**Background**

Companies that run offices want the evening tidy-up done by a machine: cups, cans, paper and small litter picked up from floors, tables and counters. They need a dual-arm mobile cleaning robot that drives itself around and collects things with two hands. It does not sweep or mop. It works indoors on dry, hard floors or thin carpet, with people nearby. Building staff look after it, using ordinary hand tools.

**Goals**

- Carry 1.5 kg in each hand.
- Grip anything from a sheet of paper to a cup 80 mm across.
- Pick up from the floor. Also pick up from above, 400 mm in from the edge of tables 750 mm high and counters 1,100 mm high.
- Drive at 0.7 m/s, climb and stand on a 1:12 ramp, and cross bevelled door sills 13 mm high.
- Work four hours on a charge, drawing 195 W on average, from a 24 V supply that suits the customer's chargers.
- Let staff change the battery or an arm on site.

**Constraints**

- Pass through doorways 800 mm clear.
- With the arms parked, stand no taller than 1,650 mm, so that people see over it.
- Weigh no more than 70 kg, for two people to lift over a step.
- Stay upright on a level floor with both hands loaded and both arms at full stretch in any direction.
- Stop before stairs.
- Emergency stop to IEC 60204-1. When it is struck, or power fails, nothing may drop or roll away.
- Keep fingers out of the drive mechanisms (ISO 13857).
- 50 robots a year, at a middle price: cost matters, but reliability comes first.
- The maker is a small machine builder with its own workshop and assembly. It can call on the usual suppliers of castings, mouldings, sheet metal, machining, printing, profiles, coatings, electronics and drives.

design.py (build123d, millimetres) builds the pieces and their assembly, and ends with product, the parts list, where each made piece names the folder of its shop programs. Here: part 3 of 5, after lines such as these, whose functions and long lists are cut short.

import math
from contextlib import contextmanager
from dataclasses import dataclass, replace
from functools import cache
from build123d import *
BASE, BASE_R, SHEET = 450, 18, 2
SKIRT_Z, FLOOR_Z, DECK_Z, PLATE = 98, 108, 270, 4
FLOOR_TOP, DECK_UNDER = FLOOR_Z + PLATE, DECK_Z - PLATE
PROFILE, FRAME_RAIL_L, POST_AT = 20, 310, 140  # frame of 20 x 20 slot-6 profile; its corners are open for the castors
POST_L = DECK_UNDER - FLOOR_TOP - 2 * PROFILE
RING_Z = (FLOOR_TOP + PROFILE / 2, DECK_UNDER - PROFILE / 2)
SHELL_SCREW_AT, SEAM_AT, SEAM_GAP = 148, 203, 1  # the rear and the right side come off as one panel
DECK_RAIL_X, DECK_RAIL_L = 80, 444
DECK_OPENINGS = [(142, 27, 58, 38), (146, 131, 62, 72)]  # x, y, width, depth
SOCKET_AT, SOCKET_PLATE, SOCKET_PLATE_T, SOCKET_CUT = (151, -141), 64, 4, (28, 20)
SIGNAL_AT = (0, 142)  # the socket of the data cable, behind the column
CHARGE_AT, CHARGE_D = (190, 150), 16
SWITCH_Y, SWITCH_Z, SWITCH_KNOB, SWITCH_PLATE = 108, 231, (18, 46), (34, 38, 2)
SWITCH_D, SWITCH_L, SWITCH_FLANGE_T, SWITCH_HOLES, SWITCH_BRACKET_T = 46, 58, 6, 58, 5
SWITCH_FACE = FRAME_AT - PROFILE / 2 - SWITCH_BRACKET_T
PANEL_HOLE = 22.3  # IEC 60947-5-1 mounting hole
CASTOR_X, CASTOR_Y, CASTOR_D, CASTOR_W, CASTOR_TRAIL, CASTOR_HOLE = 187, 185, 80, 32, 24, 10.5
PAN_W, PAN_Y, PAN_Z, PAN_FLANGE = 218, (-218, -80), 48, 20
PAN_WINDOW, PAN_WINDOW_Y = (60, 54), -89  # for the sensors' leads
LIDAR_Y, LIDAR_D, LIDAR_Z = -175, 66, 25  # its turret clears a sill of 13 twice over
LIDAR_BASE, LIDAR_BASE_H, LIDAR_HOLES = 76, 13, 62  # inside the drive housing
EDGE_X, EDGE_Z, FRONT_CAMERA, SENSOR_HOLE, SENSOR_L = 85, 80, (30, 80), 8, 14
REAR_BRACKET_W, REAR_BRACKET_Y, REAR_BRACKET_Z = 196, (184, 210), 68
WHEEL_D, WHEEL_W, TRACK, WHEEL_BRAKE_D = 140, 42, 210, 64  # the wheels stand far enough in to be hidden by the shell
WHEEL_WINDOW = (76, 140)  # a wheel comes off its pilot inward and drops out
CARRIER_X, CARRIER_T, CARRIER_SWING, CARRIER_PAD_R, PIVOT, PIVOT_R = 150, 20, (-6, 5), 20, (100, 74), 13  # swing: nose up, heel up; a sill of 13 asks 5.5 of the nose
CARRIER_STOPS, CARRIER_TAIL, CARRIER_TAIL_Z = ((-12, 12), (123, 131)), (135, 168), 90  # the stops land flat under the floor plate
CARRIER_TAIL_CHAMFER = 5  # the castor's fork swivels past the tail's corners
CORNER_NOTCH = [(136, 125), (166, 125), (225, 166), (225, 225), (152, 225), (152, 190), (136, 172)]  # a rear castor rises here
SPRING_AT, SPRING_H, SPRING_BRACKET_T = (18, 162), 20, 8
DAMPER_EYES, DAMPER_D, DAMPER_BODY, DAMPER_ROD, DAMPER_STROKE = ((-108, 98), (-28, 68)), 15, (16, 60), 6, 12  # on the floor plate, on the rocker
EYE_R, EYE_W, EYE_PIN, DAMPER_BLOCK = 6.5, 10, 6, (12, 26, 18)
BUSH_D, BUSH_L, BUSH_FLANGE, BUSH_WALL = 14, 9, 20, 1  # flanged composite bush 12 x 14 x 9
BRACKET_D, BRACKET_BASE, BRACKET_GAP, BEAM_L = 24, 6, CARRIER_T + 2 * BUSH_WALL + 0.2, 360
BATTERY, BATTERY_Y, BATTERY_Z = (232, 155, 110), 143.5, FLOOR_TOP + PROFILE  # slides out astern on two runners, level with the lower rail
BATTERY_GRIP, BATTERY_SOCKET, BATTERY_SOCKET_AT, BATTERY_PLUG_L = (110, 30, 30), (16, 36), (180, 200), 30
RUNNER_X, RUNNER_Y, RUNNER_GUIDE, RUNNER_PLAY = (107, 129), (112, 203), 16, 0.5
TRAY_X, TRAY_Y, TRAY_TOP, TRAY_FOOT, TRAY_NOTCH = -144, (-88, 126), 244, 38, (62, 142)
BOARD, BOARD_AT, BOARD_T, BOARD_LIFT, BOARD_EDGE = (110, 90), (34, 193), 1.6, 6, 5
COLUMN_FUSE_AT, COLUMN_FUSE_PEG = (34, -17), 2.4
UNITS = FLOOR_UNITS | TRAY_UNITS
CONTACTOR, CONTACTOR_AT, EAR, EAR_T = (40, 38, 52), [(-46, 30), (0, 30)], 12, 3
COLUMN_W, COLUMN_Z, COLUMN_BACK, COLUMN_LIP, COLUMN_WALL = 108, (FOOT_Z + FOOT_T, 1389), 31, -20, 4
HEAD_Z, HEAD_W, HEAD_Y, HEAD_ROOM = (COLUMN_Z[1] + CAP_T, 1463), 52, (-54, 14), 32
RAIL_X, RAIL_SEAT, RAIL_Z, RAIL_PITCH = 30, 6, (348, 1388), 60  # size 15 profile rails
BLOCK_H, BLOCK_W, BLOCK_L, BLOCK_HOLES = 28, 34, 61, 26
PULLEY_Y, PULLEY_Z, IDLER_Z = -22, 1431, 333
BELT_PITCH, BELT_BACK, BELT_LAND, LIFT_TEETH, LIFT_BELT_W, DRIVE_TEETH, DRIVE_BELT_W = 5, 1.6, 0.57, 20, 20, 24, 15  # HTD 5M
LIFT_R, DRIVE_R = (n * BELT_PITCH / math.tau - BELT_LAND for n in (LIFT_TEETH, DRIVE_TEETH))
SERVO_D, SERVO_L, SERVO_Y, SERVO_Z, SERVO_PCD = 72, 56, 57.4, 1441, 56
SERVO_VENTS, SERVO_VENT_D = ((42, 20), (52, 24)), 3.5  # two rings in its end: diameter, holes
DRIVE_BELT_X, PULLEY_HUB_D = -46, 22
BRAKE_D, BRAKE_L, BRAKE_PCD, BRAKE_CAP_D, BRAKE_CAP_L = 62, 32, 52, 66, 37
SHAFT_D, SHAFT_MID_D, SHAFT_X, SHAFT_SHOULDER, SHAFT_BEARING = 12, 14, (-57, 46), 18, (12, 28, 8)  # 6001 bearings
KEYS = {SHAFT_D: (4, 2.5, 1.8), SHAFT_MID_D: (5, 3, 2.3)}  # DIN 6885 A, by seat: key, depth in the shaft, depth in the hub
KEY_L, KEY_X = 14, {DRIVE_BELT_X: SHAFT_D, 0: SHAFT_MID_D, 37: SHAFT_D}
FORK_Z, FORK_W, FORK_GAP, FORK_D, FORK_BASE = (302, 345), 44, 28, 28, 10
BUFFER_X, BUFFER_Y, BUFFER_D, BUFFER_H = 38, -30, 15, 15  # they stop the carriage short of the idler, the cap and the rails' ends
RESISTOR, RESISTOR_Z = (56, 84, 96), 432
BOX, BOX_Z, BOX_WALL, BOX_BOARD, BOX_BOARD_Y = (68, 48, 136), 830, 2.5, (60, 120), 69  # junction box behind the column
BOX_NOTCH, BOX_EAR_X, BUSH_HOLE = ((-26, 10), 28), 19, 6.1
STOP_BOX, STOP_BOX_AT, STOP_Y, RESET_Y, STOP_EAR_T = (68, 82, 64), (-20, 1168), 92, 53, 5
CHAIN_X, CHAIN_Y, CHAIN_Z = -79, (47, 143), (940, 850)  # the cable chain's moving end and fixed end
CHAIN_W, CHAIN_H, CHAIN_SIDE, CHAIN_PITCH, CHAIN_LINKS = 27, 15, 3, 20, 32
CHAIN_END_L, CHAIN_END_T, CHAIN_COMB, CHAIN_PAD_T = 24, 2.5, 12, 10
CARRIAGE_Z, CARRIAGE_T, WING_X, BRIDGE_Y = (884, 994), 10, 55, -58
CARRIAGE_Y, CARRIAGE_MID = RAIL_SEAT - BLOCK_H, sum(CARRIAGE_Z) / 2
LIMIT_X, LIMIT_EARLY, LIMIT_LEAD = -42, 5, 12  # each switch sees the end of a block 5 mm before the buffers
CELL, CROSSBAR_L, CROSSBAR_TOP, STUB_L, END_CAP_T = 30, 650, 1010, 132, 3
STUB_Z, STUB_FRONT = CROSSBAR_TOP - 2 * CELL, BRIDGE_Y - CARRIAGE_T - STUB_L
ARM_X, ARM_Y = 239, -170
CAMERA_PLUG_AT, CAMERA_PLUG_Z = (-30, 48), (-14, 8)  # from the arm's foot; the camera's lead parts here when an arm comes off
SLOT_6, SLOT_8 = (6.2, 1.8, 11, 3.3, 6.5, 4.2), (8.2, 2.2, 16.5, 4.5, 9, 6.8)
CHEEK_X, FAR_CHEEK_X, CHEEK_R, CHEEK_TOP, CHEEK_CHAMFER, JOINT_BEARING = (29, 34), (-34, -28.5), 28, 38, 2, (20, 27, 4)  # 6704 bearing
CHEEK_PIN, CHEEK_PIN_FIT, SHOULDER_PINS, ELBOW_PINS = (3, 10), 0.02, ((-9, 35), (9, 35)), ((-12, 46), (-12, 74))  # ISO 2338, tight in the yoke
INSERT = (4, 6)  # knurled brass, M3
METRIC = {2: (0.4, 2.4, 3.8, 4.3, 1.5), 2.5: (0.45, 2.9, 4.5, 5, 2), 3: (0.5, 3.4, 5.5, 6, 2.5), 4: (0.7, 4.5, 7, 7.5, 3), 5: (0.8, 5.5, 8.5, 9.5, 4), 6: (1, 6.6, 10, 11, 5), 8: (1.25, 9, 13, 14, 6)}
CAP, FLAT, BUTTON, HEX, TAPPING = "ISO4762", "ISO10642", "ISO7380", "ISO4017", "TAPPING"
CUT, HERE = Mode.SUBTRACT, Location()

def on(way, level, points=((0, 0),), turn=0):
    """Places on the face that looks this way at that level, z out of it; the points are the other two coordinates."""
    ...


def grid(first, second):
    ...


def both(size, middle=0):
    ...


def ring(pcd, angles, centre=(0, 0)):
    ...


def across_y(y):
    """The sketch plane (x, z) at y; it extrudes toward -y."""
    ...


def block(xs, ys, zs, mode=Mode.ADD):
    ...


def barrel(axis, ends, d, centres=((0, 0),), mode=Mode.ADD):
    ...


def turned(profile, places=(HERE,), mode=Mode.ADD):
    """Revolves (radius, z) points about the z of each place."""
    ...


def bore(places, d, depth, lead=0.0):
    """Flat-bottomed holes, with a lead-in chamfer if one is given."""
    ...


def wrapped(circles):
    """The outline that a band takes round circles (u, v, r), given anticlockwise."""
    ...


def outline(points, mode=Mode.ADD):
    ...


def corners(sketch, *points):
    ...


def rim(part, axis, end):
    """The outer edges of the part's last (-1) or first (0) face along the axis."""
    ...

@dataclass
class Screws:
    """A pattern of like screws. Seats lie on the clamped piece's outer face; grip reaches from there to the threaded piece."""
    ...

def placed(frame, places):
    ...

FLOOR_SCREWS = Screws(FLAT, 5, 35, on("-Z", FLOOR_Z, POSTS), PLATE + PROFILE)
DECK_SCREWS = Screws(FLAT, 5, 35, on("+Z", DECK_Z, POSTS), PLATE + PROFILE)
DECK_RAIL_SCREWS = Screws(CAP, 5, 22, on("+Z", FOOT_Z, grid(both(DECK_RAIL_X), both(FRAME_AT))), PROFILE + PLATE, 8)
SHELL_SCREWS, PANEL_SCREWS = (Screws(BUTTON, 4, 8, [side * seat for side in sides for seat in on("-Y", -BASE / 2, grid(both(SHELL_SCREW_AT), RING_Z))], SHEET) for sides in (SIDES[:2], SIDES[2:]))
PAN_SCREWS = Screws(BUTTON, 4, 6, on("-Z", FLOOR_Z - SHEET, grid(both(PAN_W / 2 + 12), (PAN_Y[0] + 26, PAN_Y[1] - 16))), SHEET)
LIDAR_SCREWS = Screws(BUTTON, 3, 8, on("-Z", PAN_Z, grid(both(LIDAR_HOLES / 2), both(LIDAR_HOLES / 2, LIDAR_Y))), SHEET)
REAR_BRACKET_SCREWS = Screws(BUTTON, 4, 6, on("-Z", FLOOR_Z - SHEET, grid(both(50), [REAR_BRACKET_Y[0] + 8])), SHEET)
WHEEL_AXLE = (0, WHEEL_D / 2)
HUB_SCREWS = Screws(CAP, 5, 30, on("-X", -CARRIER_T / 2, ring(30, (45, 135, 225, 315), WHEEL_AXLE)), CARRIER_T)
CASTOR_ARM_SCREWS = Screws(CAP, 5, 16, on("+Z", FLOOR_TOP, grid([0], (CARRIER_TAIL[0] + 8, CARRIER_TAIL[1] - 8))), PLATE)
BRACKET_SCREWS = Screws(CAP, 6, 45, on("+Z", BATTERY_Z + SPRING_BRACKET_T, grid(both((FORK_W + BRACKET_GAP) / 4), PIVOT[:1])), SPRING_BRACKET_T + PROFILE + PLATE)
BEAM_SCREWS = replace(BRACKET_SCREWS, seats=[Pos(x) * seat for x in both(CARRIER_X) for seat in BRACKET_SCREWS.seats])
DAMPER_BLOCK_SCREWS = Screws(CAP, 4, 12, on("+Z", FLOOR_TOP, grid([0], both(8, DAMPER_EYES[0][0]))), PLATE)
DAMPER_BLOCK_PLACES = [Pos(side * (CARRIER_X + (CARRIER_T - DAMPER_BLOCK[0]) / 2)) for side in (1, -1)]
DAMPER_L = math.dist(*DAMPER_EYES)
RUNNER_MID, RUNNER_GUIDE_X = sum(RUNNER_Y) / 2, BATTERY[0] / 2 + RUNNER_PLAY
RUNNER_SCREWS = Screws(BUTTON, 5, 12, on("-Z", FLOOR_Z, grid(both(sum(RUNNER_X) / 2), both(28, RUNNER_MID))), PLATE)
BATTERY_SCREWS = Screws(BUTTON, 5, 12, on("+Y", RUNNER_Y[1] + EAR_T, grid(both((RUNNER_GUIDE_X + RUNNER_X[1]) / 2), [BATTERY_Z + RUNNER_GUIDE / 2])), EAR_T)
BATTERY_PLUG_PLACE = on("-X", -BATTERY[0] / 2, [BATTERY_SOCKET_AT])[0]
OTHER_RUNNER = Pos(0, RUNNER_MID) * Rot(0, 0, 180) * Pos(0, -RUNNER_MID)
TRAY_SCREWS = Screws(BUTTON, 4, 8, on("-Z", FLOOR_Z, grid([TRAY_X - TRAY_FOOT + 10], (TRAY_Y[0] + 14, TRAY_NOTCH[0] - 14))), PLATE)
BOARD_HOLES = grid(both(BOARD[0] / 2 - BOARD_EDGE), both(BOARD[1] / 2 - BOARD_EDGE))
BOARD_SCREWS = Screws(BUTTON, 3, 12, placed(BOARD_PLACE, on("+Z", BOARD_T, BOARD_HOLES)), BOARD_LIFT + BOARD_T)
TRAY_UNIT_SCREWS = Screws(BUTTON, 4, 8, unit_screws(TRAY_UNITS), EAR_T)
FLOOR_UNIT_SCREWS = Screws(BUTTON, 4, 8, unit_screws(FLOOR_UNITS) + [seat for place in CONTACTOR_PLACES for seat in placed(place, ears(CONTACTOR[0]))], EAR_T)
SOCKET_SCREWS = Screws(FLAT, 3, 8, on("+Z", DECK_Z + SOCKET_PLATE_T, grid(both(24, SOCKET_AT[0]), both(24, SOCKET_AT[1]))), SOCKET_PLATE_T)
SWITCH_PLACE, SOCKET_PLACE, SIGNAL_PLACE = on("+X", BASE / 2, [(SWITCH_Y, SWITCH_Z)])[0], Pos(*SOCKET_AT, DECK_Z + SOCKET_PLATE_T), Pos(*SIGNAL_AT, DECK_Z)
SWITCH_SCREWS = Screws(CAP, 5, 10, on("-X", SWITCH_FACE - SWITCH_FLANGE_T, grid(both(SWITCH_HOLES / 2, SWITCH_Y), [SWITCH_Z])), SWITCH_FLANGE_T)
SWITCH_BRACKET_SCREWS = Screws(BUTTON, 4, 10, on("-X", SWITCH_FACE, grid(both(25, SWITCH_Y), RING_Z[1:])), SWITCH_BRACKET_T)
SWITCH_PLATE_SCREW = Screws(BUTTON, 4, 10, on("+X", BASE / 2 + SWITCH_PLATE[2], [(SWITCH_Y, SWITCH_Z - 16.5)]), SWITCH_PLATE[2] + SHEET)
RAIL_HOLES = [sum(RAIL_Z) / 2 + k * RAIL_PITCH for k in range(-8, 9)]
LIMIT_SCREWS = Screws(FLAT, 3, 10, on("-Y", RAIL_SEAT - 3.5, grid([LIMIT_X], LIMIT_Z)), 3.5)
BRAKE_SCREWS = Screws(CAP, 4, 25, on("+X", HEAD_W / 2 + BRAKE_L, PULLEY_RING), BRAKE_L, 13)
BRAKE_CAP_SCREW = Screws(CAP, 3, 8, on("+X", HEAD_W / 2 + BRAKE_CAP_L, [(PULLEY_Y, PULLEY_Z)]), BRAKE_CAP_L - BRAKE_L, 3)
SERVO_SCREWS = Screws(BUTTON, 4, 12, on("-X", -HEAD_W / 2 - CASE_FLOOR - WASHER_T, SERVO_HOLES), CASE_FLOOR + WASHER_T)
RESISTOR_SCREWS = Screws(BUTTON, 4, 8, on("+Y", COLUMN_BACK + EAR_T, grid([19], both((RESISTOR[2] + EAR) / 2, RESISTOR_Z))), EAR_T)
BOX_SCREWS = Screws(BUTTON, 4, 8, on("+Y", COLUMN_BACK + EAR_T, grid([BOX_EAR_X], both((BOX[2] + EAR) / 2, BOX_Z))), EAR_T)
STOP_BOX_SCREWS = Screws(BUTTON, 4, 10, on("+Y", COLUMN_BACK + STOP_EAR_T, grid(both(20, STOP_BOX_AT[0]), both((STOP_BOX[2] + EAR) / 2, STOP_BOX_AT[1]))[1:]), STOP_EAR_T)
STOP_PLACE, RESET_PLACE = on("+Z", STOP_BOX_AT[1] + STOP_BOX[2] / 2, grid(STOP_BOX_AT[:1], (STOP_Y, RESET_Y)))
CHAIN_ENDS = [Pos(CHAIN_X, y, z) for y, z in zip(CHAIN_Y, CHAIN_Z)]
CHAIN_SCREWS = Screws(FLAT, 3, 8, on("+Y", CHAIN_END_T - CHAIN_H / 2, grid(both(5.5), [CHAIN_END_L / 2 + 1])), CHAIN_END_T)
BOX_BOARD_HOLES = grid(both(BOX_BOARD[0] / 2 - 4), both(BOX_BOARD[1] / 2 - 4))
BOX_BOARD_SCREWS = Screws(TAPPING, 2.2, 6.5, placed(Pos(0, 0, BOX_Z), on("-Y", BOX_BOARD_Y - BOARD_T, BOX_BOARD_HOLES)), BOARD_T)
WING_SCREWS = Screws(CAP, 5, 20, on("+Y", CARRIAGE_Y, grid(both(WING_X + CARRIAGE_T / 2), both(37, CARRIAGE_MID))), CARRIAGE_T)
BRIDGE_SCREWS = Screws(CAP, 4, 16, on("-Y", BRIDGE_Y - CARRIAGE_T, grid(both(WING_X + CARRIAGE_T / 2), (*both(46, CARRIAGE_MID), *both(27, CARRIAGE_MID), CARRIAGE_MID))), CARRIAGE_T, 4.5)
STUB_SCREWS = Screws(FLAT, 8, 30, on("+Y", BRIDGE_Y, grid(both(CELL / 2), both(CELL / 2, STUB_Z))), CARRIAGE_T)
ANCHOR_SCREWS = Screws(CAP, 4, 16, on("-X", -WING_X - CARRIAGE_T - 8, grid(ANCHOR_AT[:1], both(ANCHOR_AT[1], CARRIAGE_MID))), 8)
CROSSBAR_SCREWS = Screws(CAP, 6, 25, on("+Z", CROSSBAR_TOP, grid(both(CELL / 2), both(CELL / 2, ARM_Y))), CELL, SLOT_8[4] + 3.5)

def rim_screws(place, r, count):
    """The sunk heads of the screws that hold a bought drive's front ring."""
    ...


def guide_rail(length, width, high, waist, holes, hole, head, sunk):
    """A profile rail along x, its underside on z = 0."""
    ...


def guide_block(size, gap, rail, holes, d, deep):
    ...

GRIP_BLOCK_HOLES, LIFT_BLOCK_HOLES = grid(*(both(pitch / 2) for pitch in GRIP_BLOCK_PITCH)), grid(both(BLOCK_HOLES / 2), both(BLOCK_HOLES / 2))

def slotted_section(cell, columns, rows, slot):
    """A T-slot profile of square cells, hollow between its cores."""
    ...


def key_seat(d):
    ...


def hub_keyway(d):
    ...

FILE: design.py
def make_carriage_wing():
    """The left one; turned over, it is the right one."""
    with BuildPart() as wing:
        block((WING_X, WING_X + CARRIAGE_T), (BRIDGE_Y, CARRIAGE_Y - CARRIAGE_T), CARRIAGE_Z)
        WING_SCREWS.tap()
        BRIDGE_SCREWS.tap()
        bore(placed(OTHER_WING, ANCHOR_SCREWS.mouths), 4, CARRIAGE_T)
    return wing.part


def make_carriage_bridge():
    with BuildPart() as bridge:
        block(both(WING_X + CARRIAGE_T), (BRIDGE_Y - CARRIAGE_T, BRIDGE_Y), CARRIAGE_Z)
        BRIDGE_SCREWS.clear()
        STUB_SCREWS.clear()
    return bridge.part


def make_stub_beam():
    with BuildPart() as stub:
        with BuildSketch(across_y(BRIDGE_Y - CARRIAGE_T)):
            with Locations((0, STUB_Z)):
                add(slotted_section(CELL, 2, 2, SLOT_8))
        extrude(amount=STUB_L)
        STUB_SCREWS.tap(24)
    return stub.part


def make_crossbar():
    with BuildPart() as bar:
        with BuildSketch(Plane.YZ):
            with Locations((ARM_Y, CROSSBAR_TOP - CELL / 2)):
                add(slotted_section(CELL, 2, 1, SLOT_8))
        extrude(amount=CROSSBAR_L / 2, both=True)
        CROSSBAR_SCREWS.clear()
    return bar.part


def end_cap(rows, thick):
    """The profile's own cap. It lies on z = 0; its pegs have rings that bite into the cores, drawn as pressed in."""
    with BuildPart() as cap:
        with BuildSketch():
            RectangleRounded(2 * CELL, rows * CELL, 2)
        extrude(amount=thick)
        chamfer(rim(cap, Axis.Z, -1), 0.8)
        r = SLOT_8[5] / 2 + 0.045
        rings = [point for z in (-2, -5, -8) for point in ((r - 0.7, z), (r, z), (r, z - 1), (r - 0.7, z - 2))]
        turned([(0, 0), (r - 0.7, 0), *rings, (0, -10)], on("+Z", 0, grid(both(CELL / 2), both(CELL / 2) if rows > 1 else [0])))
    return cap.part


def make_crossbar_cap():
    return end_cap(1, END_CAP_T)


def make_stub_cap():
    return end_cap(2, END_CAP_T + 1)


def make_camera_plug():
    """Built about the arm's foot; its clip snaps into the groove in the crossbar's back."""
    (x, y), (low, high), (opening, lip, *_) = CAMERA_PLUG_AT, CAMERA_PLUG_Z, SLOT_8
    half, middle = opening / 2, -CELL / 2
    with BuildPart() as plug:
        block(both(6, x), both(5, y), (low, high))
        block(both(6, x), (CELL, y), (low, -3))
        block(both(6, x), (CELL, CELL + 3), (middle - 6, -3))
        block(both(6, x), (CELL - lip - 3, CELL), both(half - 0.1, middle))
        with BuildSketch(Plane.YZ.offset(x)):
            for side in (1, -1):
                outline([(CELL - lip, middle + side * (half - 0.1)), (CELL - lip, middle + side * (half + 0.5)), (CELL - lip - 3, middle + side * (half - 0.1))])
        extrude(amount=6, both=True)
    return plug.part


def chain_pad(end):
    """The seat of one of the chain's end brackets, with holes for two inserts."""
    with Locations(end * Pos(0, -CHAIN_H / 2, 1)):
        Box(CHAIN_W, CHAIN_PAD_T, CHAIN_END_L - 1, align=(Align.CENTER, Align.MAX, Align.MIN))
    bore(placed(end, CHAIN_SCREWS.mouths), INSERT[0], INSERT[1] + 2)


def chain_end(pivot):
    """An end bracket of the cable chain. The first link snaps on at z = 0, by pins or by bores; the leads are tied to its comb."""
    inside, back, top = CHAIN_W / 2 - CHAIN_SIDE, -CHAIN_H / 2, CHAIN_END_L + CHAIN_COMB
    with BuildPart() as bracket:
        block(both(CHAIN_W / 2), both(CHAIN_H / 2), (0, CHAIN_END_L))
        chamfer(bracket.edges().filter_by(Axis.X).group_by(Axis.Z)[-1].sort_by(Axis.Y)[-1], 8)
        barrel("X", both(CHAIN_W / 2), CHAIN_H)
        barrel("X", both(CHAIN_W / 2 + 1.5), 5, mode=pivot)
        block(both(inside), (back + CHAIN_END_T, CHAIN_H), (0, CHAIN_END_L), CUT)
        block(both(inside), both(CHAIN_H), (-CHAIN_H, 3), CUT)
        for x in (-8, 0, 8):
            block(both(1.5, x), (back, back + CHAIN_END_T), (CHAIN_END_L, top))
            block(both(3, x), (back, back + CHAIN_END_T), (top - 3, top))
        CHAIN_SCREWS.clear()
    return bracket.part


def make_chain_moving_end():
    return chain_end(Mode.ADD)


def make_chain_fixed_end():
    return chain_end(CUT)


def make_chain_anchor():
    face, pad = -WING_X - CARRIAGE_T, CHAIN_Y[0] - CHAIN_H / 2 - CHAIN_PAD_T / 2
    low, high = ((seat.position.Y, seat.position.Z, 7) for seat in ANCHOR_SCREWS.seats)
    with BuildPart() as anchor:
        with BuildSketch(Plane.YZ.offset(face)):
            add(wrapped([low, (pad - 1, CHAIN_Z[0] + 5, 4), (pad - 1, CHAIN_Z[0] + CHAIN_END_L - 4, 4), high]))
        extrude(amount=-ANCHOR_SCREWS.grip)
        with BuildSketch(Plane.XY.offset(CHAIN_Z[0] + CHAIN_END_L / 2)):  # a rib behind the pad
            outline([(face, pad), (CHAIN_X - CHAIN_W / 2 + 2, pad), (face, pad - 50)])
        extrude(amount=2, both=True)
        chain_pad(CHAIN_ENDS[0])
        ANCHOR_SCREWS.clear()
    return anchor.part


def column_box(size, centre, screws, ends):
    """A box that is open toward the column, which closes it; a grommet takes the leads through each of these ends (1: top, -1: bottom)."""
    (width, deep, high), (x, z) = size, centre
    back = COLUMN_BACK + deep
    with BuildSketch(across_y(back)) as outside:
        with Locations(centre):
            RectangleRounded(width, high, 6)
    extrude(outside.sketch, deep)
    for ear in (seat.position for seat in screws.seats):
        block(both(7, ear.X), (COLUMN_BACK, ear.Y), (z, ear.Z + math.copysign(EAR / 2, ear.Z - z)))
    with BuildSketch(across_y(back - BOX_WALL)) as inside:
        with Locations(centre):
            RectangleRounded(width - 2 * BOX_WALL, high - 2 * BOX_WALL, 4)
    extrude(inside.sketch, deep, mode=CUT)
    screws.clear()
    for end in ends:
        block([x + side for side in BOX_NOTCH[0]], (COLUMN_BACK, COLUMN_BACK + BOX_NOTCH[1]), (z, z + end * high), CUT)


def make_junction_box():
    """Its arm holds the fixed end of the cable chain."""
    back = COLUMN_BACK + BOX[1]
    with BuildPart() as box:
        with BuildSketch(Plane.XY.offset(CHAIN_Z[1] + 3)):
            add(wrapped([(-BOX[0] / 2 + 10, back - 8, 8), (CHAIN_X, CHAIN_Y[1] - CHAIN_H / 2 - CHAIN_PAD_T, 7)]))
        extrude(amount=CHAIN_END_L - 5)
        chain_pad(CHAIN_ENDS[1])
        column_box(BOX, (0, BOX_Z), BOX_SCREWS, (1, -1))
        turned([(0, 0), (3, 0), (3, BOX_BOARD_Y - back + 1), (0, BOX_BOARD_Y - back + 1)], BOX_BOARD_SCREWS.mouths)
        BOX_BOARD_SCREWS.tap()
    return box.part


def make_stop_box():
    with BuildPart() as box:
        column_box(STOP_BOX, STOP_BOX_AT, STOP_BOX_SCREWS, [-1])
        bore([STOP_PLACE, RESET_PLACE], PANEL_HOLE, BOX_WALL)
    return box.part


def circuit_board(size, holes, d):
    with BuildPart() as board:
        with BuildSketch():
            Rectangle(*size)
            with Locations(holes):
                Circle(d / 2, mode=CUT)
        extrude(amount=BOARD_T)
    return board.part


def make_power_board():
    with BuildPart() as board:
        add(circuit_board(BOARD, BOARD_HOLES, 3.2))
        bore(on("+Z", BOARD_T, [COLUMN_FUSE_AT]), COLUMN_FUSE_PEG, BOARD_T)
    return board.part


def make_column_board():
    return circuit_board(BOX_BOARD, BOX_BOARD_HOLES, 2.7)


PULLEY_SIDE = on("+X", HEAD_W / 2, [(PULLEY_Y, PULLEY_Z)])[0]
OTHER_WING = Pos(0, 0, CARRIAGE_MID) * Rot(0, 180, 0) * Pos(0, 0, -CARRIAGE_MID)


def pulley(teeth, belt, hub, hub_d, hole):
    """A flanged HTD 5M pulley about z, its middle on z = 0."""
    r, face = teeth * BELT_PITCH / math.tau - BELT_LAND, belt / 2 + 1
    with BuildPart() as wheel:
        with BuildSketch():
            Circle(r)
            with PolarLocations(r - 0.6, teeth):
                Circle(1.55, mode=CUT)
        extrude(amount=face, both=True)
        for side in (1, -1):
            barrel("Z", (side * face, side * (face + 1.5)), 2 * r + 5)
        barrel("Z", hub, hub_d)
        barrel("Z", both(30), hole, mode=CUT)
    return wheel.part


def make_lift_pulley():
    with BuildPart() as wheel:
        add(pulley(LIFT_TEETH, LIFT_BELT_W, both(SHAFT_SHOULDER - 2.2), PULLEY_HUB_D, SHAFT_MID_D))
        hub_keyway(SHAFT_MID_D)
    return wheel.part


def make_drive_pulley():
    """Its hub's nose bears on the bearing's inner ring alone."""
    nose = -HEAD_W / 2 - DRIVE_BELT_X
    with BuildPart() as wheel:
        add(pulley(DRIVE_TEETH, DRIVE_BELT_W, (SHAFT_X[0] - 0.2 - DRIVE_BELT_X, nose), PULLEY_HUB_D, SHAFT_D + 0.04))
        turned([(8.5, nose), (8.5, nose - 3), (PULLEY_HUB_D, nose - 3), (PULLEY_HUB_D, nose)], mode=CUT)
        hub_keyway(SHAFT_D)
    return wheel.part


def make_idler_wheel():
    return pulley(LIFT_TEETH, LIFT_BELT_W, both(12), 24, 18.06)


def make_idler_sleeve():
    with BuildPart() as sleeve:
        r, half = SHAFT_D / 2, FORK_GAP / 2 - 0.05
        turned([(r, -half), (10, -half), (10, -12.55), (9, -12.55), (9, 12.55), (10, 12.55), (10, half), (r, half)])
    return sleeve.part


def belt(centres, r, x, width):
    with BuildPart() as band:
        with BuildSketch(Plane.YZ.offset(x)):
            add(wrapped([(*centre, r + BELT_BACK) for centre in centres]))
            add(wrapped([(*centre, r) for centre in centres]), mode=CUT)
        extrude(amount=width / 2, both=True)
    return band.part


def make_lift_belt():
    return belt([(PULLEY_Y, IDLER_Z), (PULLEY_Y, PULLEY_Z)], LIFT_R, 0, LIFT_BELT_W)


def make_drive_belt():
    return belt([(PULLEY_Y, PULLEY_Z), (SERVO_Y, SERVO_Z)], DRIVE_R, DRIVE_BELT_X, DRIVE_BELT_W)


def make_lift_servo_case():
    r, face = SERVO_D / 2, -HEAD_W / 2
    with BuildPart() as case:
        turned([(0, 14.05), (12.05, 14.05), (12.05, 5.95), (10.05, 5.95), (10.05, -2), (14.95, -2), (14.95, 0), (r, 0), (r, 8), (r - 1, 8), (r - 1, 9), (r, 9), (r, SERVO_L - 2), (r - 2, SERVO_L), (0, SERVO_L)], on("+X", face, [(SERVO_Y, SERVO_Z)]))
        SERVO_SCREWS.tap(8)
        rim_screws(on("+X", face + 4, [(SERVO_Y, SERVO_Z)])[0], r, 12)
        for pcd, count in SERVO_VENTS:
            bore(on("+X", face + SERVO_L, ring(pcd, range(0, 360, 360 // count), (SERVO_Y, SERVO_Z))), SERVO_VENT_D, 2)
        block((face + SERVO_L - 16, face + SERVO_L - 8), both(7, SERVO_Y), (SERVO_Z - r - 3, SERVO_Z - r + 2))  # socket
    return case.part


def make_lift_servo_shaft():
    """Along z, which is the robot's x; with its key."""
    face, key = -HEAD_W / 2, KEYS[SHAFT_D][0]
    with BuildPart() as shaft:
        turned([(0, SHAFT_X[0]), (SHAFT_D / 2, SHAFT_X[0]), (SHAFT_D / 2, face), (10, face), (10, face + 6), (12, face + 6), (12, face + 14), (0, face + 14)])
        block((0, key_seat(SHAFT_D) + key), both(key / 2), both(KEY_L / 2, DRIVE_BELT_X))
        bore(on("-Z", SHAFT_X[0]), 5, 12)
    return shaft.part


def make_brake_body():
    r = BRAKE_D / 2
    with BuildPart() as body:
        turned([(12.5, 0), (r, 0), (r, BRAKE_L), (0, BRAKE_L), (0, 22), (12.5, 22), (12.5, 12.05), (20.05, 12.05), (20.05, 7.95), (12.5, 7.95)], [PULLEY_SIDE])
        BRAKE_SCREWS.clear()
        BRAKE_CAP_SCREW.tap(8)
    return body.part


def make_brake_disc():
    """Along z, which is the robot's x."""
    with BuildPart() as disc:
        r = SHAFT_D / 2 + 0.02
        turned([(r, 3), (11, 3), (11, 8), (20, 8), (20, 12), (11, 12), (11, 19), (r, 19)], [Pos(0, 0, HEAD_W / 2)])
        hub_keyway(SHAFT_D)
    return disc.part


def parallel_key(d):
    with BuildPart() as key:
        with BuildSketch(Plane.YZ):
            SlotOverall(KEY_L, KEYS[d][0], 90)
        extrude(amount=KEYS[d][0])
    return key.part


def make_key():
    return parallel_key(SHAFT_D)


def make_wide_key():
    return parallel_key(SHAFT_MID_D)

def make_lift_rail():
    return guide_rail(RAIL_Z[1] - RAIL_Z[0], 15, 15, 11, [z - sum(RAIL_Z) / 2 for z in RAIL_HOLES], 4.5, 7.5, 5.3)


def make_lift_block():
    return guide_block((BLOCK_L, BLOCK_W, BLOCK_H), 4.3, (15, 15, 11), LIFT_BLOCK_HOLES, 4, 5.5)


def rubber_buffer(high):
    with BuildPart() as buffer:
        turned([(0, -6), (2, -6), (2, 0), (BUFFER_D / 2, 0), (BUFFER_D / 2, high - 1), (BUFFER_D / 2 - 1, high), (0, high)])
    return buffer.part


def make_buffer():
    return rubber_buffer(BUFFER_H)


def make_rocker_spring():
    return rubber_buffer(SPRING_H)


def make_limit_switch():
    with BuildPart() as switch:
        block(both(4), (-6, 18), (-LIMIT_SCREWS.grip, 0))
        barrel("Z", (-LIMIT_SCREWS.grip - 6, -LIMIT_SCREWS.grip), BUSH_HOLE - 0.1, [(0, LIMIT_LEAD)])  # the lead's sleeve, which also keeps it from turning
        Screws(FLAT, 3, 10, [HERE], LIMIT_SCREWS.grip).clear()
    return switch.part


def make_brake_resistor():
    width, deep, high = RESISTOR
    with BuildPart() as resistor:
        block(both(width / 2 - 10), (COLUMN_BACK, COLUMN_BACK + deep - 14), both(high / 2, RESISTOR_Z))
        for k in range(13):
            z = RESISTOR_Z - high / 2 + k * (high - 3) / 12
            block(both(width / 2), (COLUMN_BACK, COLUMN_BACK + deep), (z, z + 3))
        block(both(8, 19), (COLUMN_BACK, COLUMN_BACK + EAR_T), (RESISTOR_Z + high / 2, RESISTOR_Z + high / 2 + EAR))
        block(both(8, 19), (COLUMN_BACK, COLUMN_BACK + EAR_T), (RESISTOR_Z - high / 2, RESISTOR_Z - high / 2 - EAR))
        RESISTOR_SCREWS.clear()
    return resistor.part


# ---------------------------------------------------------------- base
def make_floor_plate():
    with BuildPart() as floor:
        with BuildSketch(Plane.XY.offset(FLOOR_Z)) as plan:
            RectangleRounded(BASE - 2 * SHEET - 2, BASE - 2 * SHEET - 2, BASE_R - SHEET)
            for side in (1, -1):
                with Locations((side * sum(WHEEL_WINDOW) / 2, 0)):
                    RectangleRounded(WHEEL_WINDOW[1] - WHEEL_WINDOW[0], WHEEL_D, 4, mode=CUT)
                outline([(side * x, y) for x, y in CORNER_NOTCH], CUT)
            fillet([v for v in plan.vertices() if v.Y > PIVOT[0]], 3)
            with Locations((0, PAN_WINDOW_Y)):
                RectangleRounded(*PAN_WINDOW, 10, mode=CUT)
            with Locations(grid(both(CASTOR_X), [-CASTOR_Y])):
                Circle(CASTOR_HOLE / 2, mode=CUT)
        extrude(amount=PLATE)
        for screws in (FLOOR_SCREWS, BEAM_SCREWS, RUNNER_SCREWS, TRAY_SCREWS):
            screws.clear()
        for place in DAMPER_BLOCK_PLACES:
            replace(DAMPER_BLOCK_SCREWS, seats=placed(place, DAMPER_BLOCK_SCREWS.seats)).clear()
        for screws in (PAN_SCREWS, REAR_BRACKET_SCREWS, FLOOR_UNIT_SCREWS):
            screws.tap(PLATE)
    return floor.part


def make_frame_rail():
    with BuildPart() as rail:
        with BuildSketch(Plane.YZ):
            add(slotted_section(PROFILE, 1, 1, SLOT_6))
        extrude(amount=FRAME_RAIL_L / 2, both=True)
        barrel("Z", both(PROFILE), METRIC[5][1], grid(both(POST_AT), [0]), CUT)
    return rail.part


def make_frame_post():
    with BuildPart() as post:
        with BuildSketch():
            add(slotted_section(PROFILE, 1, 1, SLOT_6))
        extrude(amount=POST_L)
        bore(on("-Z", 0) + on("+Z", POST_L), 5, 14)
    return post.part


def wall(seam, mode):
    """The base's wall, with or without what lies behind and to the right of its two seams."""
    with BuildSketch(Plane.XY.offset(SKIRT_Z)) as plan:
        RectangleRounded(BASE, BASE, BASE_R)
        RectangleRounded(BASE - 2 * SHEET, BASE - 2 * SHEET, BASE_R - SHEET, mode=CUT)
        with Locations((seam, -seam)):
            Rectangle(BASE, BASE, align=(Align.MAX, Align.MIN), mode=mode)
    extrude(plan.sketch, DECK_UNDER - SKIRT_Z)


def make_shell():
    with BuildPart() as shell:
        wall(SEAM_AT, CUT)
        SHELL_SCREWS.clear()
        bore([SWITCH_PLACE], PANEL_HOLE, SHEET)
        SWITCH_PLATE_SCREW.clear()
    return shell.part


def make_service_panel():
    with BuildPart() as panel:
        wall(SEAM_AT - SEAM_GAP, Mode.INTERSECT)
        PANEL_SCREWS.clear()
    return panel.part


def make_deck():
    with BuildPart() as deck:
        with BuildSketch(Plane.XY.offset(DECK_UNDER)):
            RectangleRounded(BASE, BASE, BASE_R)
            for x, y, width, depth in DECK_OPENINGS:
                with Locations((x, y)):
                    RectangleRounded(width, depth, 2, mode=CUT)
            with Locations(SOCKET_AT):
                RectangleRounded(38, 36, 3, mode=CUT)
            with Locations(CHARGE_AT):
                Circle(CHARGE_D / 2 + 0.15, mode=CUT)
            with Locations(SIGNAL_AT):
                Rectangle(SOCKET_CUT[0] + 0.3, SOCKET_CUT[1] + 0.3, mode=CUT)
        extrude(amount=PLATE)
        DECK_SCREWS.clear()
        DECK_RAIL_SCREWS.clear()
        SOCKET_SCREWS.tap(PLATE)
    return deck.part


def make_deck_rail():
    with BuildPart() as rail:
        with BuildSketch(Plane.XZ):
            with Locations((DECK_RAIL_X, DECK_Z + PROFILE / 2)):
                add(slotted_section(PROFILE, 1, 1, SLOT_6))
        extrude(amount=DECK_RAIL_L / 2, both=True)
        DECK_RAIL_SCREWS.clear()
    return rail.part


def make_socket_plate():
    with BuildPart() as plate:
        with BuildSketch(Plane.XY.offset(DECK_Z)):
            with Locations(SOCKET_AT):
                RectangleRounded(SOCKET_PLATE, SOCKET_PLATE, 4)
                Rectangle(SOCKET_CUT[0] + 0.3, SOCKET_CUT[1] + 0.3, mode=CUT)
        extrude(amount=SOCKET_PLATE_T)
        chamfer(rim(plate, Axis.Z, -1), 0.8)
        SOCKET_SCREWS.clear()
    return plate.part


def folded(plane, line, width, thick=SHEET):
    """A strip of sheet along a line of right-angled corners, bent with a radius of one thickness."""
    with BuildSketch(plane) as strip:
        with BuildLine():
            FilletPolyline(*line, radius=1.5 * thick)
        trace(line_width=thick)
    extrude(strip.sketch, width / 2, both=True)


def make_drive_housing():
    (front, rear), x, low, top = PAN_Y, PAN_W / 2 - SHEET / 2, PAN_Z + SHEET / 2, FLOOR_Z - SHEET / 2
    with BuildPart() as pan:
        side = [(x + PAN_FLANGE, top), (x, top), (x, low)]
        folded(across_y((front + rear) / 2), side + [(-u, v) for u, v in side[::-1]], rear - front - 4 * SHEET)
        folded(Plane.YZ, [(front + SHEET / 2, FLOOR_Z - 1), (front + SHEET / 2, low), (rear - SHEET / 2, low), (rear - SHEET / 2, FLOOR_Z - 1)], PAN_W - 4 * SHEET)
        barrel("Z", both(5, PAN_Z), LIDAR_D + 1, [(0, LIDAR_Y)], CUT)
        barrel("Y", both(5, front), SENSOR_HOLE, [FRONT_CAMERA, *grid(both(EDGE_X), [EDGE_Z])], CUT)
        PAN_SCREWS.clear()
        LIDAR_SCREWS.clear()
    return pan.part


def make_sensor_bracket():
    (front, rear), top = REAR_BRACKET_Y, FLOOR_Z - SHEET / 2
    with BuildPart() as bracket:
        folded(Plane.YZ, [(front, top), (rear - SHEET / 2, top), (rear - SHEET / 2, REAR_BRACKET_Z)], REAR_BRACKET_W)
        barrel("Y", both(5, rear), SENSOR_HOLE, grid(both(EDGE_X), [EDGE_Z]), CUT)
        REAR_BRACKET_SCREWS.clear()
    return bracket.part


def make_electronics_tray():
    (front, rear), (foot_end, under), x, low = TRAY_Y, TRAY_NOTCH, TRAY_X + PLATE / 2, FLOOR_TOP + PLATE / 2
    with BuildPart() as tray:
        folded(across_y((front + foot_end) / 2), [(TRAY_X - TRAY_FOOT, low), (x, low), (x, under)], foot_end - front, PLATE)
        with BuildSketch(Plane.YZ.offset(TRAY_X)) as face:
            outline([(front, under), (rear, under), (rear, TRAY_TOP), (front, TRAY_TOP)])
            fillet(corners(face, (rear, under), (rear, TRAY_TOP), (front, TRAY_TOP)), 5)
        extrude(amount=PLATE)
        for screws in (TRAY_SCREWS, BOARD_SCREWS, TRAY_UNIT_SCREWS):
            screws.tap(PLATE)
    return tray.part


def make_battery_runner():
    """The left one; turned round, it is the right one."""
    (inner, outer), (front, rear), lead = RUNNER_X, RUNNER_Y, 1
    with BuildPart() as runner:
        block(RUNNER_X, RUNNER_Y, (FLOOR_TOP, BATTERY_Z))
        with BuildSketch(Plane.XY.offset(BATTERY_Z)):
            outline([(outer, front), (outer, rear), (RUNNER_GUIDE_X + lead, rear), (RUNNER_GUIDE_X, rear - 3 * lead), (RUNNER_GUIDE_X, front + 3 * lead), (RUNNER_GUIDE_X + lead, front)])
        extrude(amount=RUNNER_GUIDE)
        RUNNER_SCREWS.tap()
        BATTERY_SCREWS.tap()
        replace(BATTERY_SCREWS, seats=placed(OTHER_RUNNER, BATTERY_SCREWS.seats)).tap()
    return runner.part


def stop_face(y):
    """The point of the rocker's top that lands under the floor plate at the end of its swing."""
    swing = math.radians(abs(CARRIER_SWING[y > PIVOT[0]]))
    return y, PIVOT[1] + (FLOOR_Z - PIVOT[1] - abs(y - PIVOT[0]) * math.sin(swing)) / math.cos(swing)


def make_wheel_carrier():
    """The rocker, the same on both sides; its middle is on x = 0."""
    (nose, heel), (front, rear) = CARRIER_STOPS, CARRIER_TAIL
    with BuildPart() as carrier:
        with BuildSketch(Plane.YZ) as side:
            add(wrapped([(*DAMPER_EYES[1], EYE_R + 1.5), (*WHEEL_AXLE, CARRIER_PAD_R), (*PIVOT, PIVOT_R), (*stop_face(nose[1]), 0), (*stop_face(nose[0]), 0)]))
            add(wrapped([(*PIVOT, PIVOT_R), (front, CARRIER_TAIL_Z, 0), (*stop_face(heel[1]), 0), (*stop_face(heel[0]), 0)]))
            outline([(front, CARRIER_TAIL_Z), (rear, CARRIER_TAIL_Z), (rear, FLOOR_Z), (front, FLOOR_Z), stop_face(heel[1])])
            fillet(corners(side, (PIVOT[0], PIVOT[1] + PIVOT_R), (front, CARRIER_TAIL_Z)), 10)
            fillet(corners(side, stop_face(heel[1])), 3.2)
        extrude(amount=CARRIER_T / 2, both=True)
        chamfer(carrier.edges().filter_by(Axis.Z).group_by(Axis.Y)[-1], CARRIER_TAIL_CHAMFER)
        for way, x in (("+X", CARRIER_T / 2), ("-X", -CARRIER_T / 2)):
            bore(on(way, x, [WHEEL_AXLE]), 16, CARRIER_T / 2, 0.5)
            bore(on(way, x, [PIVOT]), BUSH_D, CARRIER_T / 2, BUSH_WALL)
        HUB_SCREWS.clear()
        CASTOR_ARM_SCREWS.tap(FLOOR_Z - CARRIER_TAIL_Z)
        barrel("X", both(CARRIER_T), EYE_PIN - 1, DAMPER_EYES[1:], CUT)
    return carrier.part


def make_castor_arm():
    """The left one, about its rocker; turned over, it is the right one."""
    (_, first), (_, last) = (tuple(seat.position)[:2] for seat in CASTOR_ARM_SCREWS.seats)
    stem = (CASTOR_X - CARRIER_X, CASTOR_Y)
    with BuildPart() as arm:
        with BuildSketch(Plane.XY.offset(FLOOR_Z)):
            add(wrapped([(-2, first, 8), (4, first, 8), (*stem, 21), (-2, last + 4, 8)]))
            with Locations(stem):
                Circle(CASTOR_HOLE / 2, mode=CUT)
        extrude(amount=PLATE)
        CASTOR_ARM_SCREWS.clear()
    return arm.part


def make_pivot_bracket():
    """A fork under the floor plate, about its rocker; it is as wide as the idler's, and takes the same axle."""
    with BuildPart() as bracket:
        with BuildSketch(across_y(PIVOT[0])):
            with Locations((0, FLOOR_Z)):
                Rectangle(FORK_W, FLOOR_Z - PIVOT[1] + SHAFT_D, align=(Align.CENTER, Align.MAX))
            with Locations((0, FLOOR_Z - BRACKET_BASE)):
                RectangleRounded(BRACKET_GAP, 60, 3.2, align=(Align.CENTER, Align.MAX), mode=CUT)
        extrude(amount=BRACKET_D / 2, both=True)
        barrel("X", both(FORK_W), SHAFT_D, [PIVOT], CUT)
        BRACKET_SCREWS.tap()
    return bracket.part


def make_pivot_beam():
    """Stiffens the floor plate from pivot to pivot, and carries the battery's nose."""
    with BuildPart() as beam:
        block(both(BEAM_L / 2), both(PROFILE / 2, PIVOT[0]), (FLOOR_TOP, BATTERY_Z))
        BEAM_SCREWS.clear()
    return beam.part


def make_spring_bracket():
    """The left one, about its rocker; turned over, it is the right one."""
    inner, outer = ((seat.position.X, seat.position.Y, 8) for seat in BRACKET_SCREWS.seats)
    with BuildPart() as bracket:
        with BuildSketch(Plane.XY.offset(BATTERY_Z)):
            add(wrapped([inner, outer, (*SPRING_AT, 9)]))
            with Locations(SPRING_AT):
                Circle(2, mode=CUT)
        extrude(amount=SPRING_BRACKET_T)
        BRACKET_SCREWS.clear()
    return bracket.part


def make_damper_block():
    """Hangs under the floor plate; its middle is on x = 0."""
    thick, long, high = DAMPER_BLOCK
    with BuildPart() as anchor:
        block(both(thick / 2), both(long / 2, DAMPER_EYES[0][0]), (FLOOR_Z - high, FLOOR_Z))
        barrel("X", both(thick), EYE_PIN - 1, DAMPER_EYES[:1], CUT)
        DAMPER_BLOCK_SCREWS.tap()
    return anchor.part


def damper_eye(z):
    barrel("X", both(EYE_W / 2 - 0.1), 2 * EYE_R, [(0, z)])
    barrel("X", both(EYE_W), EYE_PIN + 0.04, [(0, z)], CUT)


def make_damper_body():
    """Along z, from its eye."""
    (start, end), r, rod = DAMPER_BODY, DAMPER_D / 2, DAMPER_ROD / 2 + 0.03
    near, far = both(DAMPER_STROKE / 2 + 2, sum(DAMPER_BODY) / 2)
    with BuildPart() as body:
        turned([(0, 0), (4, 0), (4, start), (r - 1, start), (r, start + 1), (r, end - 1), (r - 1, end), (rod, end), (rod, far), (r - 1.95, far), (r - 1.95, near), (0, near)])
        damper_eye(0)
    return body.part


def make_damper_rod():
    (near, far), r = both(2, sum(DAMPER_BODY) / 2), DAMPER_D / 2 - 2
    with BuildPart() as rod:
        turned([(0, near), (r, near), (r, far), (DAMPER_ROD / 2, far), (DAMPER_ROD / 2, DAMPER_L), (0, DAMPER_L)])
        damper_eye(DAMPER_L)
    return rod.part


def sleeve(inside, outside, length):
    with BuildPart() as tube:
        with BuildSketch():
            Circle(outside / 2)
            Circle(inside / 2, mode=CUT)
        extrude(amount=length)
    return tube.part


def make_guide_bush():
    """Its flange lies on z = 0."""
    r, outside = SHAFT_D / 2, BUSH_D / 2 + 0.03
    with BuildPart() as bush:
        turned([(r, BUSH_WALL), (BUSH_FLANGE / 2, BUSH_WALL), (BUSH_FLANGE / 2, 0), (outside, 0), (outside, BUSH_WALL - BUSH_L), (r, BUSH_WALL - BUSH_L)])
    return bush.part


def make_hub_motor_stator():
    """With the brake's housing between its flange and the wheel."""
    r, middle = WHEEL_BRAKE_D / 2, CARRIER_X - TRACK / 2 - CARRIER_T / 2
    with BuildPart() as stator:
        turned([(0, -6), (7.98, -6), (7.98, 0), (21, 0), (21, 3), (r, 3), (r, middle - 11), (48, middle - 11), (48, middle + 12), (0, middle + 12)], on("+X", CARRIER_T / 2, [WHEEL_AXLE]))
        HUB_SCREWS.tap(12)
    return stator.part


def make_hub_motor_wheel():
    r, half, neck = WHEEL_D / 2, WHEEL_W / 2, WHEEL_BRAKE_D / 2 + 0.05
    with BuildPart() as wheel:
        turned([(0, half - 2), (52, half - 2), (54, half), (r - 6, half), (r, half - 7), (r, 7 - half), (r - 6, -half), (neck, -half), (neck, -11.05), (48.05, -11.05), (48.05, 12.05), (0, 12.05)], on("+X", CARRIER_X - TRACK / 2, [WHEEL_AXLE]))
    return wheel.part


CASTOR_AXLE = (-CASTOR_TRAIL, CASTOR_D / 2)  # y and z; a castor's origin is on the floor under its stem


def make_castor_stem():
    with BuildPart() as stem:
        turned([(0, FLOOR_Z + 16), (5, FLOOR_Z + 16), (5, FLOOR_Z), (21, FLOOR_Z), (21, FLOOR_Z - 5), (8, FLOOR_Z - 5), (8, FLOOR_Z - 15), (14, FLOOR_Z - 15), (14, FLOOR_Z - 18), (0, FLOOR_Z - 18)])
    return stem.part


def make_castor_fork():
    (y, z), inside, crown = CASTOR_AXLE, CASTOR_W / 2 + 1.5, FLOOR_Z - 5.05
    with BuildPart() as fork:
        with BuildSketch(Plane.YZ):
            add(wrapped([(y, z, 10), (18, crown - 26, 4), (18, crown - 4, 4), (-20, crown - 4, 4)]))
        extrude(amount=inside + 2.5, both=True)
        fillet(fork.faces().sort_by(Axis.X)[0].edges() + fork.faces().sort_by(Axis.X)[-1].edges(), 1.5)
        with BuildSketch(Plane.YZ):  # a rib is pressed into each leg
            add(wrapped([(y + 9, z + 13, 2.5), (2, crown - 24, 4)]))
        extrude(amount=inside + 3.7, both=True)
        block(both(inside), both(60), (0, crown - 9.9), CUT)
        barrel("Z", (crown - 11, crown + 1), 16.1, mode=CUT)
        barrel("X", both(inside + 1), 8, [CASTOR_AXLE])
        for side in (1, -1):
            barrel("X", (side * (inside + 2), side * (inside + 5)), 13, [CASTOR_AXLE])
    return fork.part


def make_castor_pedal():
    with BuildPart() as pedal:
        with BuildSketch(Plane.YZ):
            outline([(24, 89.5), (-27, 89.5), (-33, 84.5), (-46, 81), (-62, 73), (-62, 66), (-57, 66), (-43, 77), (-28, 82), (17, 82), (22, 72), (27, 72)])
        extrude(amount=CASTOR_W / 2 + 1.5, both=True)
    return pedal.part


def make_castor_hub():
    r, half = CASTOR_D / 2 - 9, CASTOR_W / 2
    with BuildPart() as hub:
        face = [(4.05, half + 1.4), (9, half + 1.4), (12, half - 3), (r - 8, half - 3), (r - 5, half), (r, half)]
        turned(face + [(u, -v) for u, v in face[::-1]], on("+X", 0, [CASTOR_AXLE]))
    return hub.part


def make_castor_tyre():
    with BuildPart() as tyre:
        barrel("X", both(CASTOR_W / 2), CASTOR_D, [CASTOR_AXLE])
        fillet(tyre.edges().filter_by(GeomType.CIRCLE), 7)
        barrel("X", both(CASTOR_W), CASTOR_D - 18, [CASTOR_AXLE], CUT)
    return tyre.part


def make_battery():
    """Its grip is a pocket with a lip in the rear face; its keyed socket is in the right side."""
    (length, width, high), (grip_w, grip_h, grip_d), rear = BATTERY, BATTERY_GRIP, BATTERY_Y + BATTERY[1] / 2
    with BuildPart() as battery:
        with BuildSketch(Plane.XY.offset(BATTERY_Z)):
            with Locations((0, BATTERY_Y)):
                RectangleRounded(length, width, 6)
        extrude(amount=high)
        block(both(RUNNER_X[1]), (RUNNER_Y[1], RUNNER_Y[1] + EAR_T), (BATTERY_Z, BATTERY_Z + RUNNER_GUIDE))
        BATTERY_SCREWS.clear()
        sill = BATTERY_Z + high / 2
        block(both(grip_w / 2), (rear - grip_d, rear), (sill, sill + grip_h), CUT)
        block(both(grip_w / 2), (rear - grip_d, rear - 8), (sill, sill + grip_h + 15), CUT)
        with Locations(BATTERY_PLUG_PLACE):
            Box(*BATTERY_SOCKET, 32, mode=CUT)
    return battery.part


def make_battery_plug():
    thick, wide = BATTERY_SOCKET
    with BuildPart() as plug:
        block(both(thick / 2), both(wide / 2), (-16, BATTERY_PLUG_L))
        chamfer(plug.edges().filter_by(Axis.Z).group_by(Axis.X)[0], 2)  # the key
    return plug.part


def electric_unit(length, width, high, fins=0):
    """A bought box with two ears, and a terminal strip along its top."""
    with BuildPart() as unit:
        with BuildSketch():
            RectangleRounded(length + 2 * EAR, 14, 4)
            with Locations(grid(both((length + EAR) / 2), [0])):
                Circle(METRIC[4][1] / 2, mode=CUT)
        extrude(amount=EAR_T)
        with BuildSketch():
            RectangleRounded(length, width, 3)
        extrude(amount=high - 6)
        block(both(length / 2 - 4), both(8), (high - 6, high))
        for k in range(fins):
            for side in (1, -1):
                block(both(length / 2 - 4), both(1, side * (14 + 6 * k)), (high - 6, high))
    return unit.part


def make_computer():
    return electric_unit(*UNITS["Computer"][:3], 6)


def make_wheel_driver():
    return electric_unit(*UNITS["Wheel driver"][:3], 3)


def make_router():
    return electric_unit(*UNITS["Router"][:3])


def make_fuse_holder():
    return electric_unit(*UNITS["Fuse holder"][:3])


def make_converter():
    return electric_unit(*UNITS["Converter"][:3], 1)


def make_safety_relay():
    return electric_unit(*UNITS["Safety relay"][:3])


def make_contactor():
    return electric_unit(*CONTACTOR)


def make_lidar():
    r, floor = LIDAR_D / 2, PAN_Z + SHEET
    with BuildPart() as lidar:
        with BuildSketch(Plane.XY.offset(floor)):
            with Locations((0, LIDAR_Y)):
                RectangleRounded(LIDAR_BASE, LIDAR_BASE, 7)
        extrude(amount=LIDAR_BASE_H)
        turned([(0, floor), (r, floor), (r - 1, LIDAR_Z + 3), (r - 4, LIDAR_Z), (0, LIDAR_Z)], [Pos(0, LIDAR_Y)])
        LIDAR_SCREWS.tap(8)
    return lidar.part


def snap_in_sensor():
    """For a round hole in a sheet whose inner face is on z = 0."""
    r = SENSOR_HOLE / 2
    with BuildPart() as sensor:
        turned([(0, -3), (r + 0.2, -3), (r + 0.4, -SHEET), (r - 0.05, -SHEET), (r - 0.05, 0), (7, 0), (7, SENSOR_L), (0, SENSOR_L)])
    return sensor.part


def make_edge_sensor():
    return snap_in_sensor()


def make_front_camera():
    return snap_in_sensor()


def panel_part(front, d, wall, deep):
    """A bought part for a round panel hole; the panel's face is on z = 0, and a nut holds it from behind."""
    with BuildPart() as part:
        turned([*front, (d / 2, 0), (d / 2, -wall - 7), (d / 2 - 1.5, -wall - 7), (d / 2 - 1.5, -deep), (0, -deep)])
    return part.part


def make_main_switch():
    """Its flange lies on the bracket; the cover at its back holds the two M6 studs, and opens toward the front."""
    (d, proud), face = SWITCH_KNOB, SWITCH_FACE - BASE / 2
    front, rear = ((seat.position.Y, SWITCH_Z, 7) for seat in SWITCH_SCREWS.seats)
    with BuildPart() as switch:
        turned([(0, proud), (d / 2 - 2, proud), (d / 2 - 1, proud - 1), (d / 2 - 1, proud - 12), (d / 2, proud - 12), (d / 2, face), (SWITCH_D / 2, face),
                (SWITCH_D / 2, face - SWITCH_L + 2), (SWITCH_D / 2 - 2, face - SWITCH_L), (0, face - SWITCH_L)], [SWITCH_PLACE])
        with BuildSketch(Plane.YZ.offset(SWITCH_FACE)):
            for ear in (front, rear):
                add(wrapped([(SWITCH_Y, SWITCH_Z, SWITCH_D / 2 + 1), ear]))
        extrude(amount=-SWITCH_FLANGE_T)
        block(both(7, SWITCH_FACE - SWITCH_L + 10), (SWITCH_Y - SWITCH_D / 2, SWITCH_Y), both(14, SWITCH_Z))
        SWITCH_SCREWS.clear()
    return switch.part


def make_switch_plate():
    """Its spigot sits in the shell's hole, and its collar guides the knob."""
    with BuildPart() as plate:
        with BuildSketch(Plane.YZ.offset(BASE / 2)):
            with Locations((SWITCH_Y, SWITCH_Z - 2)):
                RectangleRounded(*SWITCH_PLATE[:2], 4)
        extrude(amount=SWITCH_PLATE[2])
        turned([(0, 9), (11, 9), (12, 8), (12, 0), (11, 0), (11, -SHEET), (0, -SHEET)], [SWITCH_PLACE])
        bore([SWITCH_PLACE * Pos(0, 0, 9)], SWITCH_KNOB[0] + 1, 9 + SHEET)
        SWITCH_PLATE_SCREW.clear()
    return plate.part


def make_switch_bracket():
    (front, rear), top = both(SWITCH_HOLES / 2, SWITCH_Y), RING_Z[1] + 1
    with BuildPart() as bracket:
        with BuildSketch(Plane.YZ.offset(SWITCH_FACE)):
            add(wrapped([(front, SWITCH_Z, 6), (SWITCH_Y, SWITCH_Z, SWITCH_D / 2), (rear, SWITCH_Z, 6), (rear, top, 6), (front, top, 6)]))
            with Locations((SWITCH_Y, SWITCH_Z)):
                Circle(PANEL_HOLE / 2, mode=CUT)
        extrude(amount=SWITCH_BRACKET_T)
        SWITCH_SCREWS.tap(SWITCH_BRACKET_T)
        SWITCH_BRACKET_SCREWS.clear()
    return bracket.part


def make_stop_button():
    return panel_part([(0, 30), (14, 29), (20, 24), (20, 19), (10, 18), (10, 8), (15, 7), (15, 0)], 22, BOX_WALL, 30)


def make_reset_button():
    return panel_part([(0, 9), (11, 9), (11, 11), (14, 11), (15, 10), (15, 0)], 22, BOX_WALL, 30)


def make_charging_socket():
    with BuildPart() as socket:
        add(panel_part([(0, 32), (11, 32), (13, 30), (13, 20), (12, 20), (12, 4), (14, 3), (14, 0)], CHARGE_D, PLATE, 24))
        block((-19, 0), both(4), (27, 32))  # the cap's lug
    return socket.part


def make_panel_nut():
    return sleeve(22, 28, 4)


def make_socket_nut():
    return sleeve(CHARGE_D, 22, 4)


def deck_socket():
    """Snaps into a plate of 4, whose top is on z = 0."""
    width, depth = SOCKET_CUT
    with BuildPart() as socket:
        block(both(width / 2), both(depth / 2), (-26, 0))
        block(both(width / 2 + 3), both(depth / 2 + 3), (0, 1.5))
        with BuildSketch(Plane.YZ):
            for side in (1, -1):
                outline([(side * depth / 2, -SOCKET_PLATE_T), (side * (depth / 2 + 0.6), -SOCKET_PLATE_T), (side * depth / 2, -SOCKET_PLATE_T - 6)])
        extrude(amount=5, both=True)
        block(both(width / 2 - 2), both(depth / 2 - 2), (-16, 2), CUT)
    return socket.part


def deck_plug():
    width, depth = SOCKET_CUT
    with BuildPart() as plug:
        for z, less in ((1.5, 0), (20, 1), (46, 5)):
            with BuildSketch(Plane.XY.offset(z)):
                RectangleRounded(width - 4 - less * 1.6, depth - 2 - less, 4)
        loft(ruled=True)
        turned([(0, 46), (6.3, 46), (5.5, 66), (0, 66)])
        block(both(width / 2 - 2), both(depth / 2 - 2), (-16, 1.5))
    return plug.part


def make_column_socket():
    return deck_socket()


def make_column_plug():
    return deck_plug()


def make_signal_socket():
    return deck_socket()


def make_signal_plug():
    return deck_plug()


# ---------------------------------------------------------------- standard parts
@cache
def make_screw(kind, d, length):
    r, tip = d / 2, 0.1 * d
    shank = [(r, tip - length), (r - tip, -length), (0, -length)]
    top, head = {CAP: (d, lambda: [(METRIC[d][2] / 2 - tip, d), (METRIC[d][2] / 2, d - tip), (METRIC[d][2] / 2, 0), (r, 0)]),
                 FLAT: (0, lambda: [(1.12 * d, 0), (r, -0.62 * d)]),
                 BUTTON: (0.55 * d, lambda: [(0.4 * d, 0.55 * d), (0.75 * d, 0.36 * d), (0.95 * d, 0.1 * d), (0.95 * d, 0), (r, 0)]),
                 HEX: (0.7 * d, lambda: [(r, 0.7 * d)]),
                 TAPPING: (0.8 * d, lambda: [(0.65 * d, 0.8 * d), (0.95 * d, 0.45 * d), (0.95 * d, 0), (r, 0)])}[kind]
    with BuildPart() as screw:
        turned([(0, top), *head(), *shank])
        with BuildSketch(Plane.XY.offset(top)):
            RegularPolygon({CAP: METRIC[d][4] / 2, HEX: 0.8 * d}[kind] if kind in (CAP, HEX) else 0.31 * d, 6, major_radius=False)
        extrude(amount=-top if kind == HEX else -0.4 * d, mode=Mode.ADD if kind == HEX else CUT)
    return screw.part


def slot_nut(slot, d, length, thick):
    """Its shoulders, on z = 0, bear under the groove's lips; the groove runs along x."""
    opening, lip, inside, upright, _, _ = slot
    half, edge = inside / 2 - 0.7, upright - lip + 0.3
    side = [(opening / 2 - 0.2, 1), (opening / 2 - 0.2, 0), (half, 0), (half, -edge), (half - thick + edge, -thick)]
    with BuildPart() as nut:
        with BuildSketch(Plane.YZ):
            outline(side + [(-y, z) for y, z in side[::-1]])
        extrude(amount=length / 2, both=True)
        barrel("Z", both(10), d, mode=CUT)
    return nut.part


def make_slot_nut_m4():
    return slot_nut(SLOT_6, 4, 10, 3.4)


def make_slot_nut_m5():
    return slot_nut(SLOT_6, 5, 12, 3.4)


def make_slot_nut_m6():
    return slot_nut(SLOT_8, 6, 16, 5.5)


def make_castor_nut():
    with BuildPart() as nut:
        with BuildSketch():
            RegularPolygon(8, 6, major_radius=False)
        extrude(amount=8.4)
        turned([(0, 8.4), (7.5, 8.4), (6.4, 11.4), (0, 11.4)])
        barrel("Z", (0, 11.4), 10, mode=CUT)
    return nut.part


def make_nut_m4():
    with BuildPart() as nut:
        with BuildSketch():
            RegularPolygon(3.5, 6, major_radius=False)
            Circle(2, mode=CUT)
        extrude(amount=3.2)
    return nut.part


def make_shoulder_screw():
    """ISO 7379; its shoulder seats on z = 0."""
    r, top = EYE_PIN / 2, EYE_W + 4.5
    with BuildPart() as screw:
        turned([(0, top), (4.6, top), (5, top - 0.4), (5, EYE_W), (r, EYE_W), (r, 0), (1.9, 0), (1.9, -2.4), (r - 0.5, -2.4), (r - 0.5, -9), (r - 1, -9.5), (0, -9.5)])
        with BuildSketch(Plane.XY.offset(top)):
            RegularPolygon(1.5, 6, major_radius=False)
        extrude(amount=-2.4, mode=CUT)
    return screw.part


def make_cheek_pin():
    r, length = CHEEK_PIN[0] / 2, CHEEK_PIN[1]
    with BuildPart() as pin:
        turned([(0, 0), (r - 0.3, 0), (r, 0.3), (r, length - 0.3), (r - 0.3, length), (0, length)])
    return pin.part


def make_joint_bearing_inner():
    return sleeve(JOINT_BEARING[0], 22.6, JOINT_BEARING[2])


def make_joint_bearing_outer():
    return sleeve(22.7, *JOINT_BEARING[1:])


def make_shaft_bearing_inner():
    return sleeve(SHAFT_BEARING[0], 17, SHAFT_BEARING[2])


def make_shaft_bearing_outer():
    return sleeve(17.1, *SHAFT_BEARING[1:])
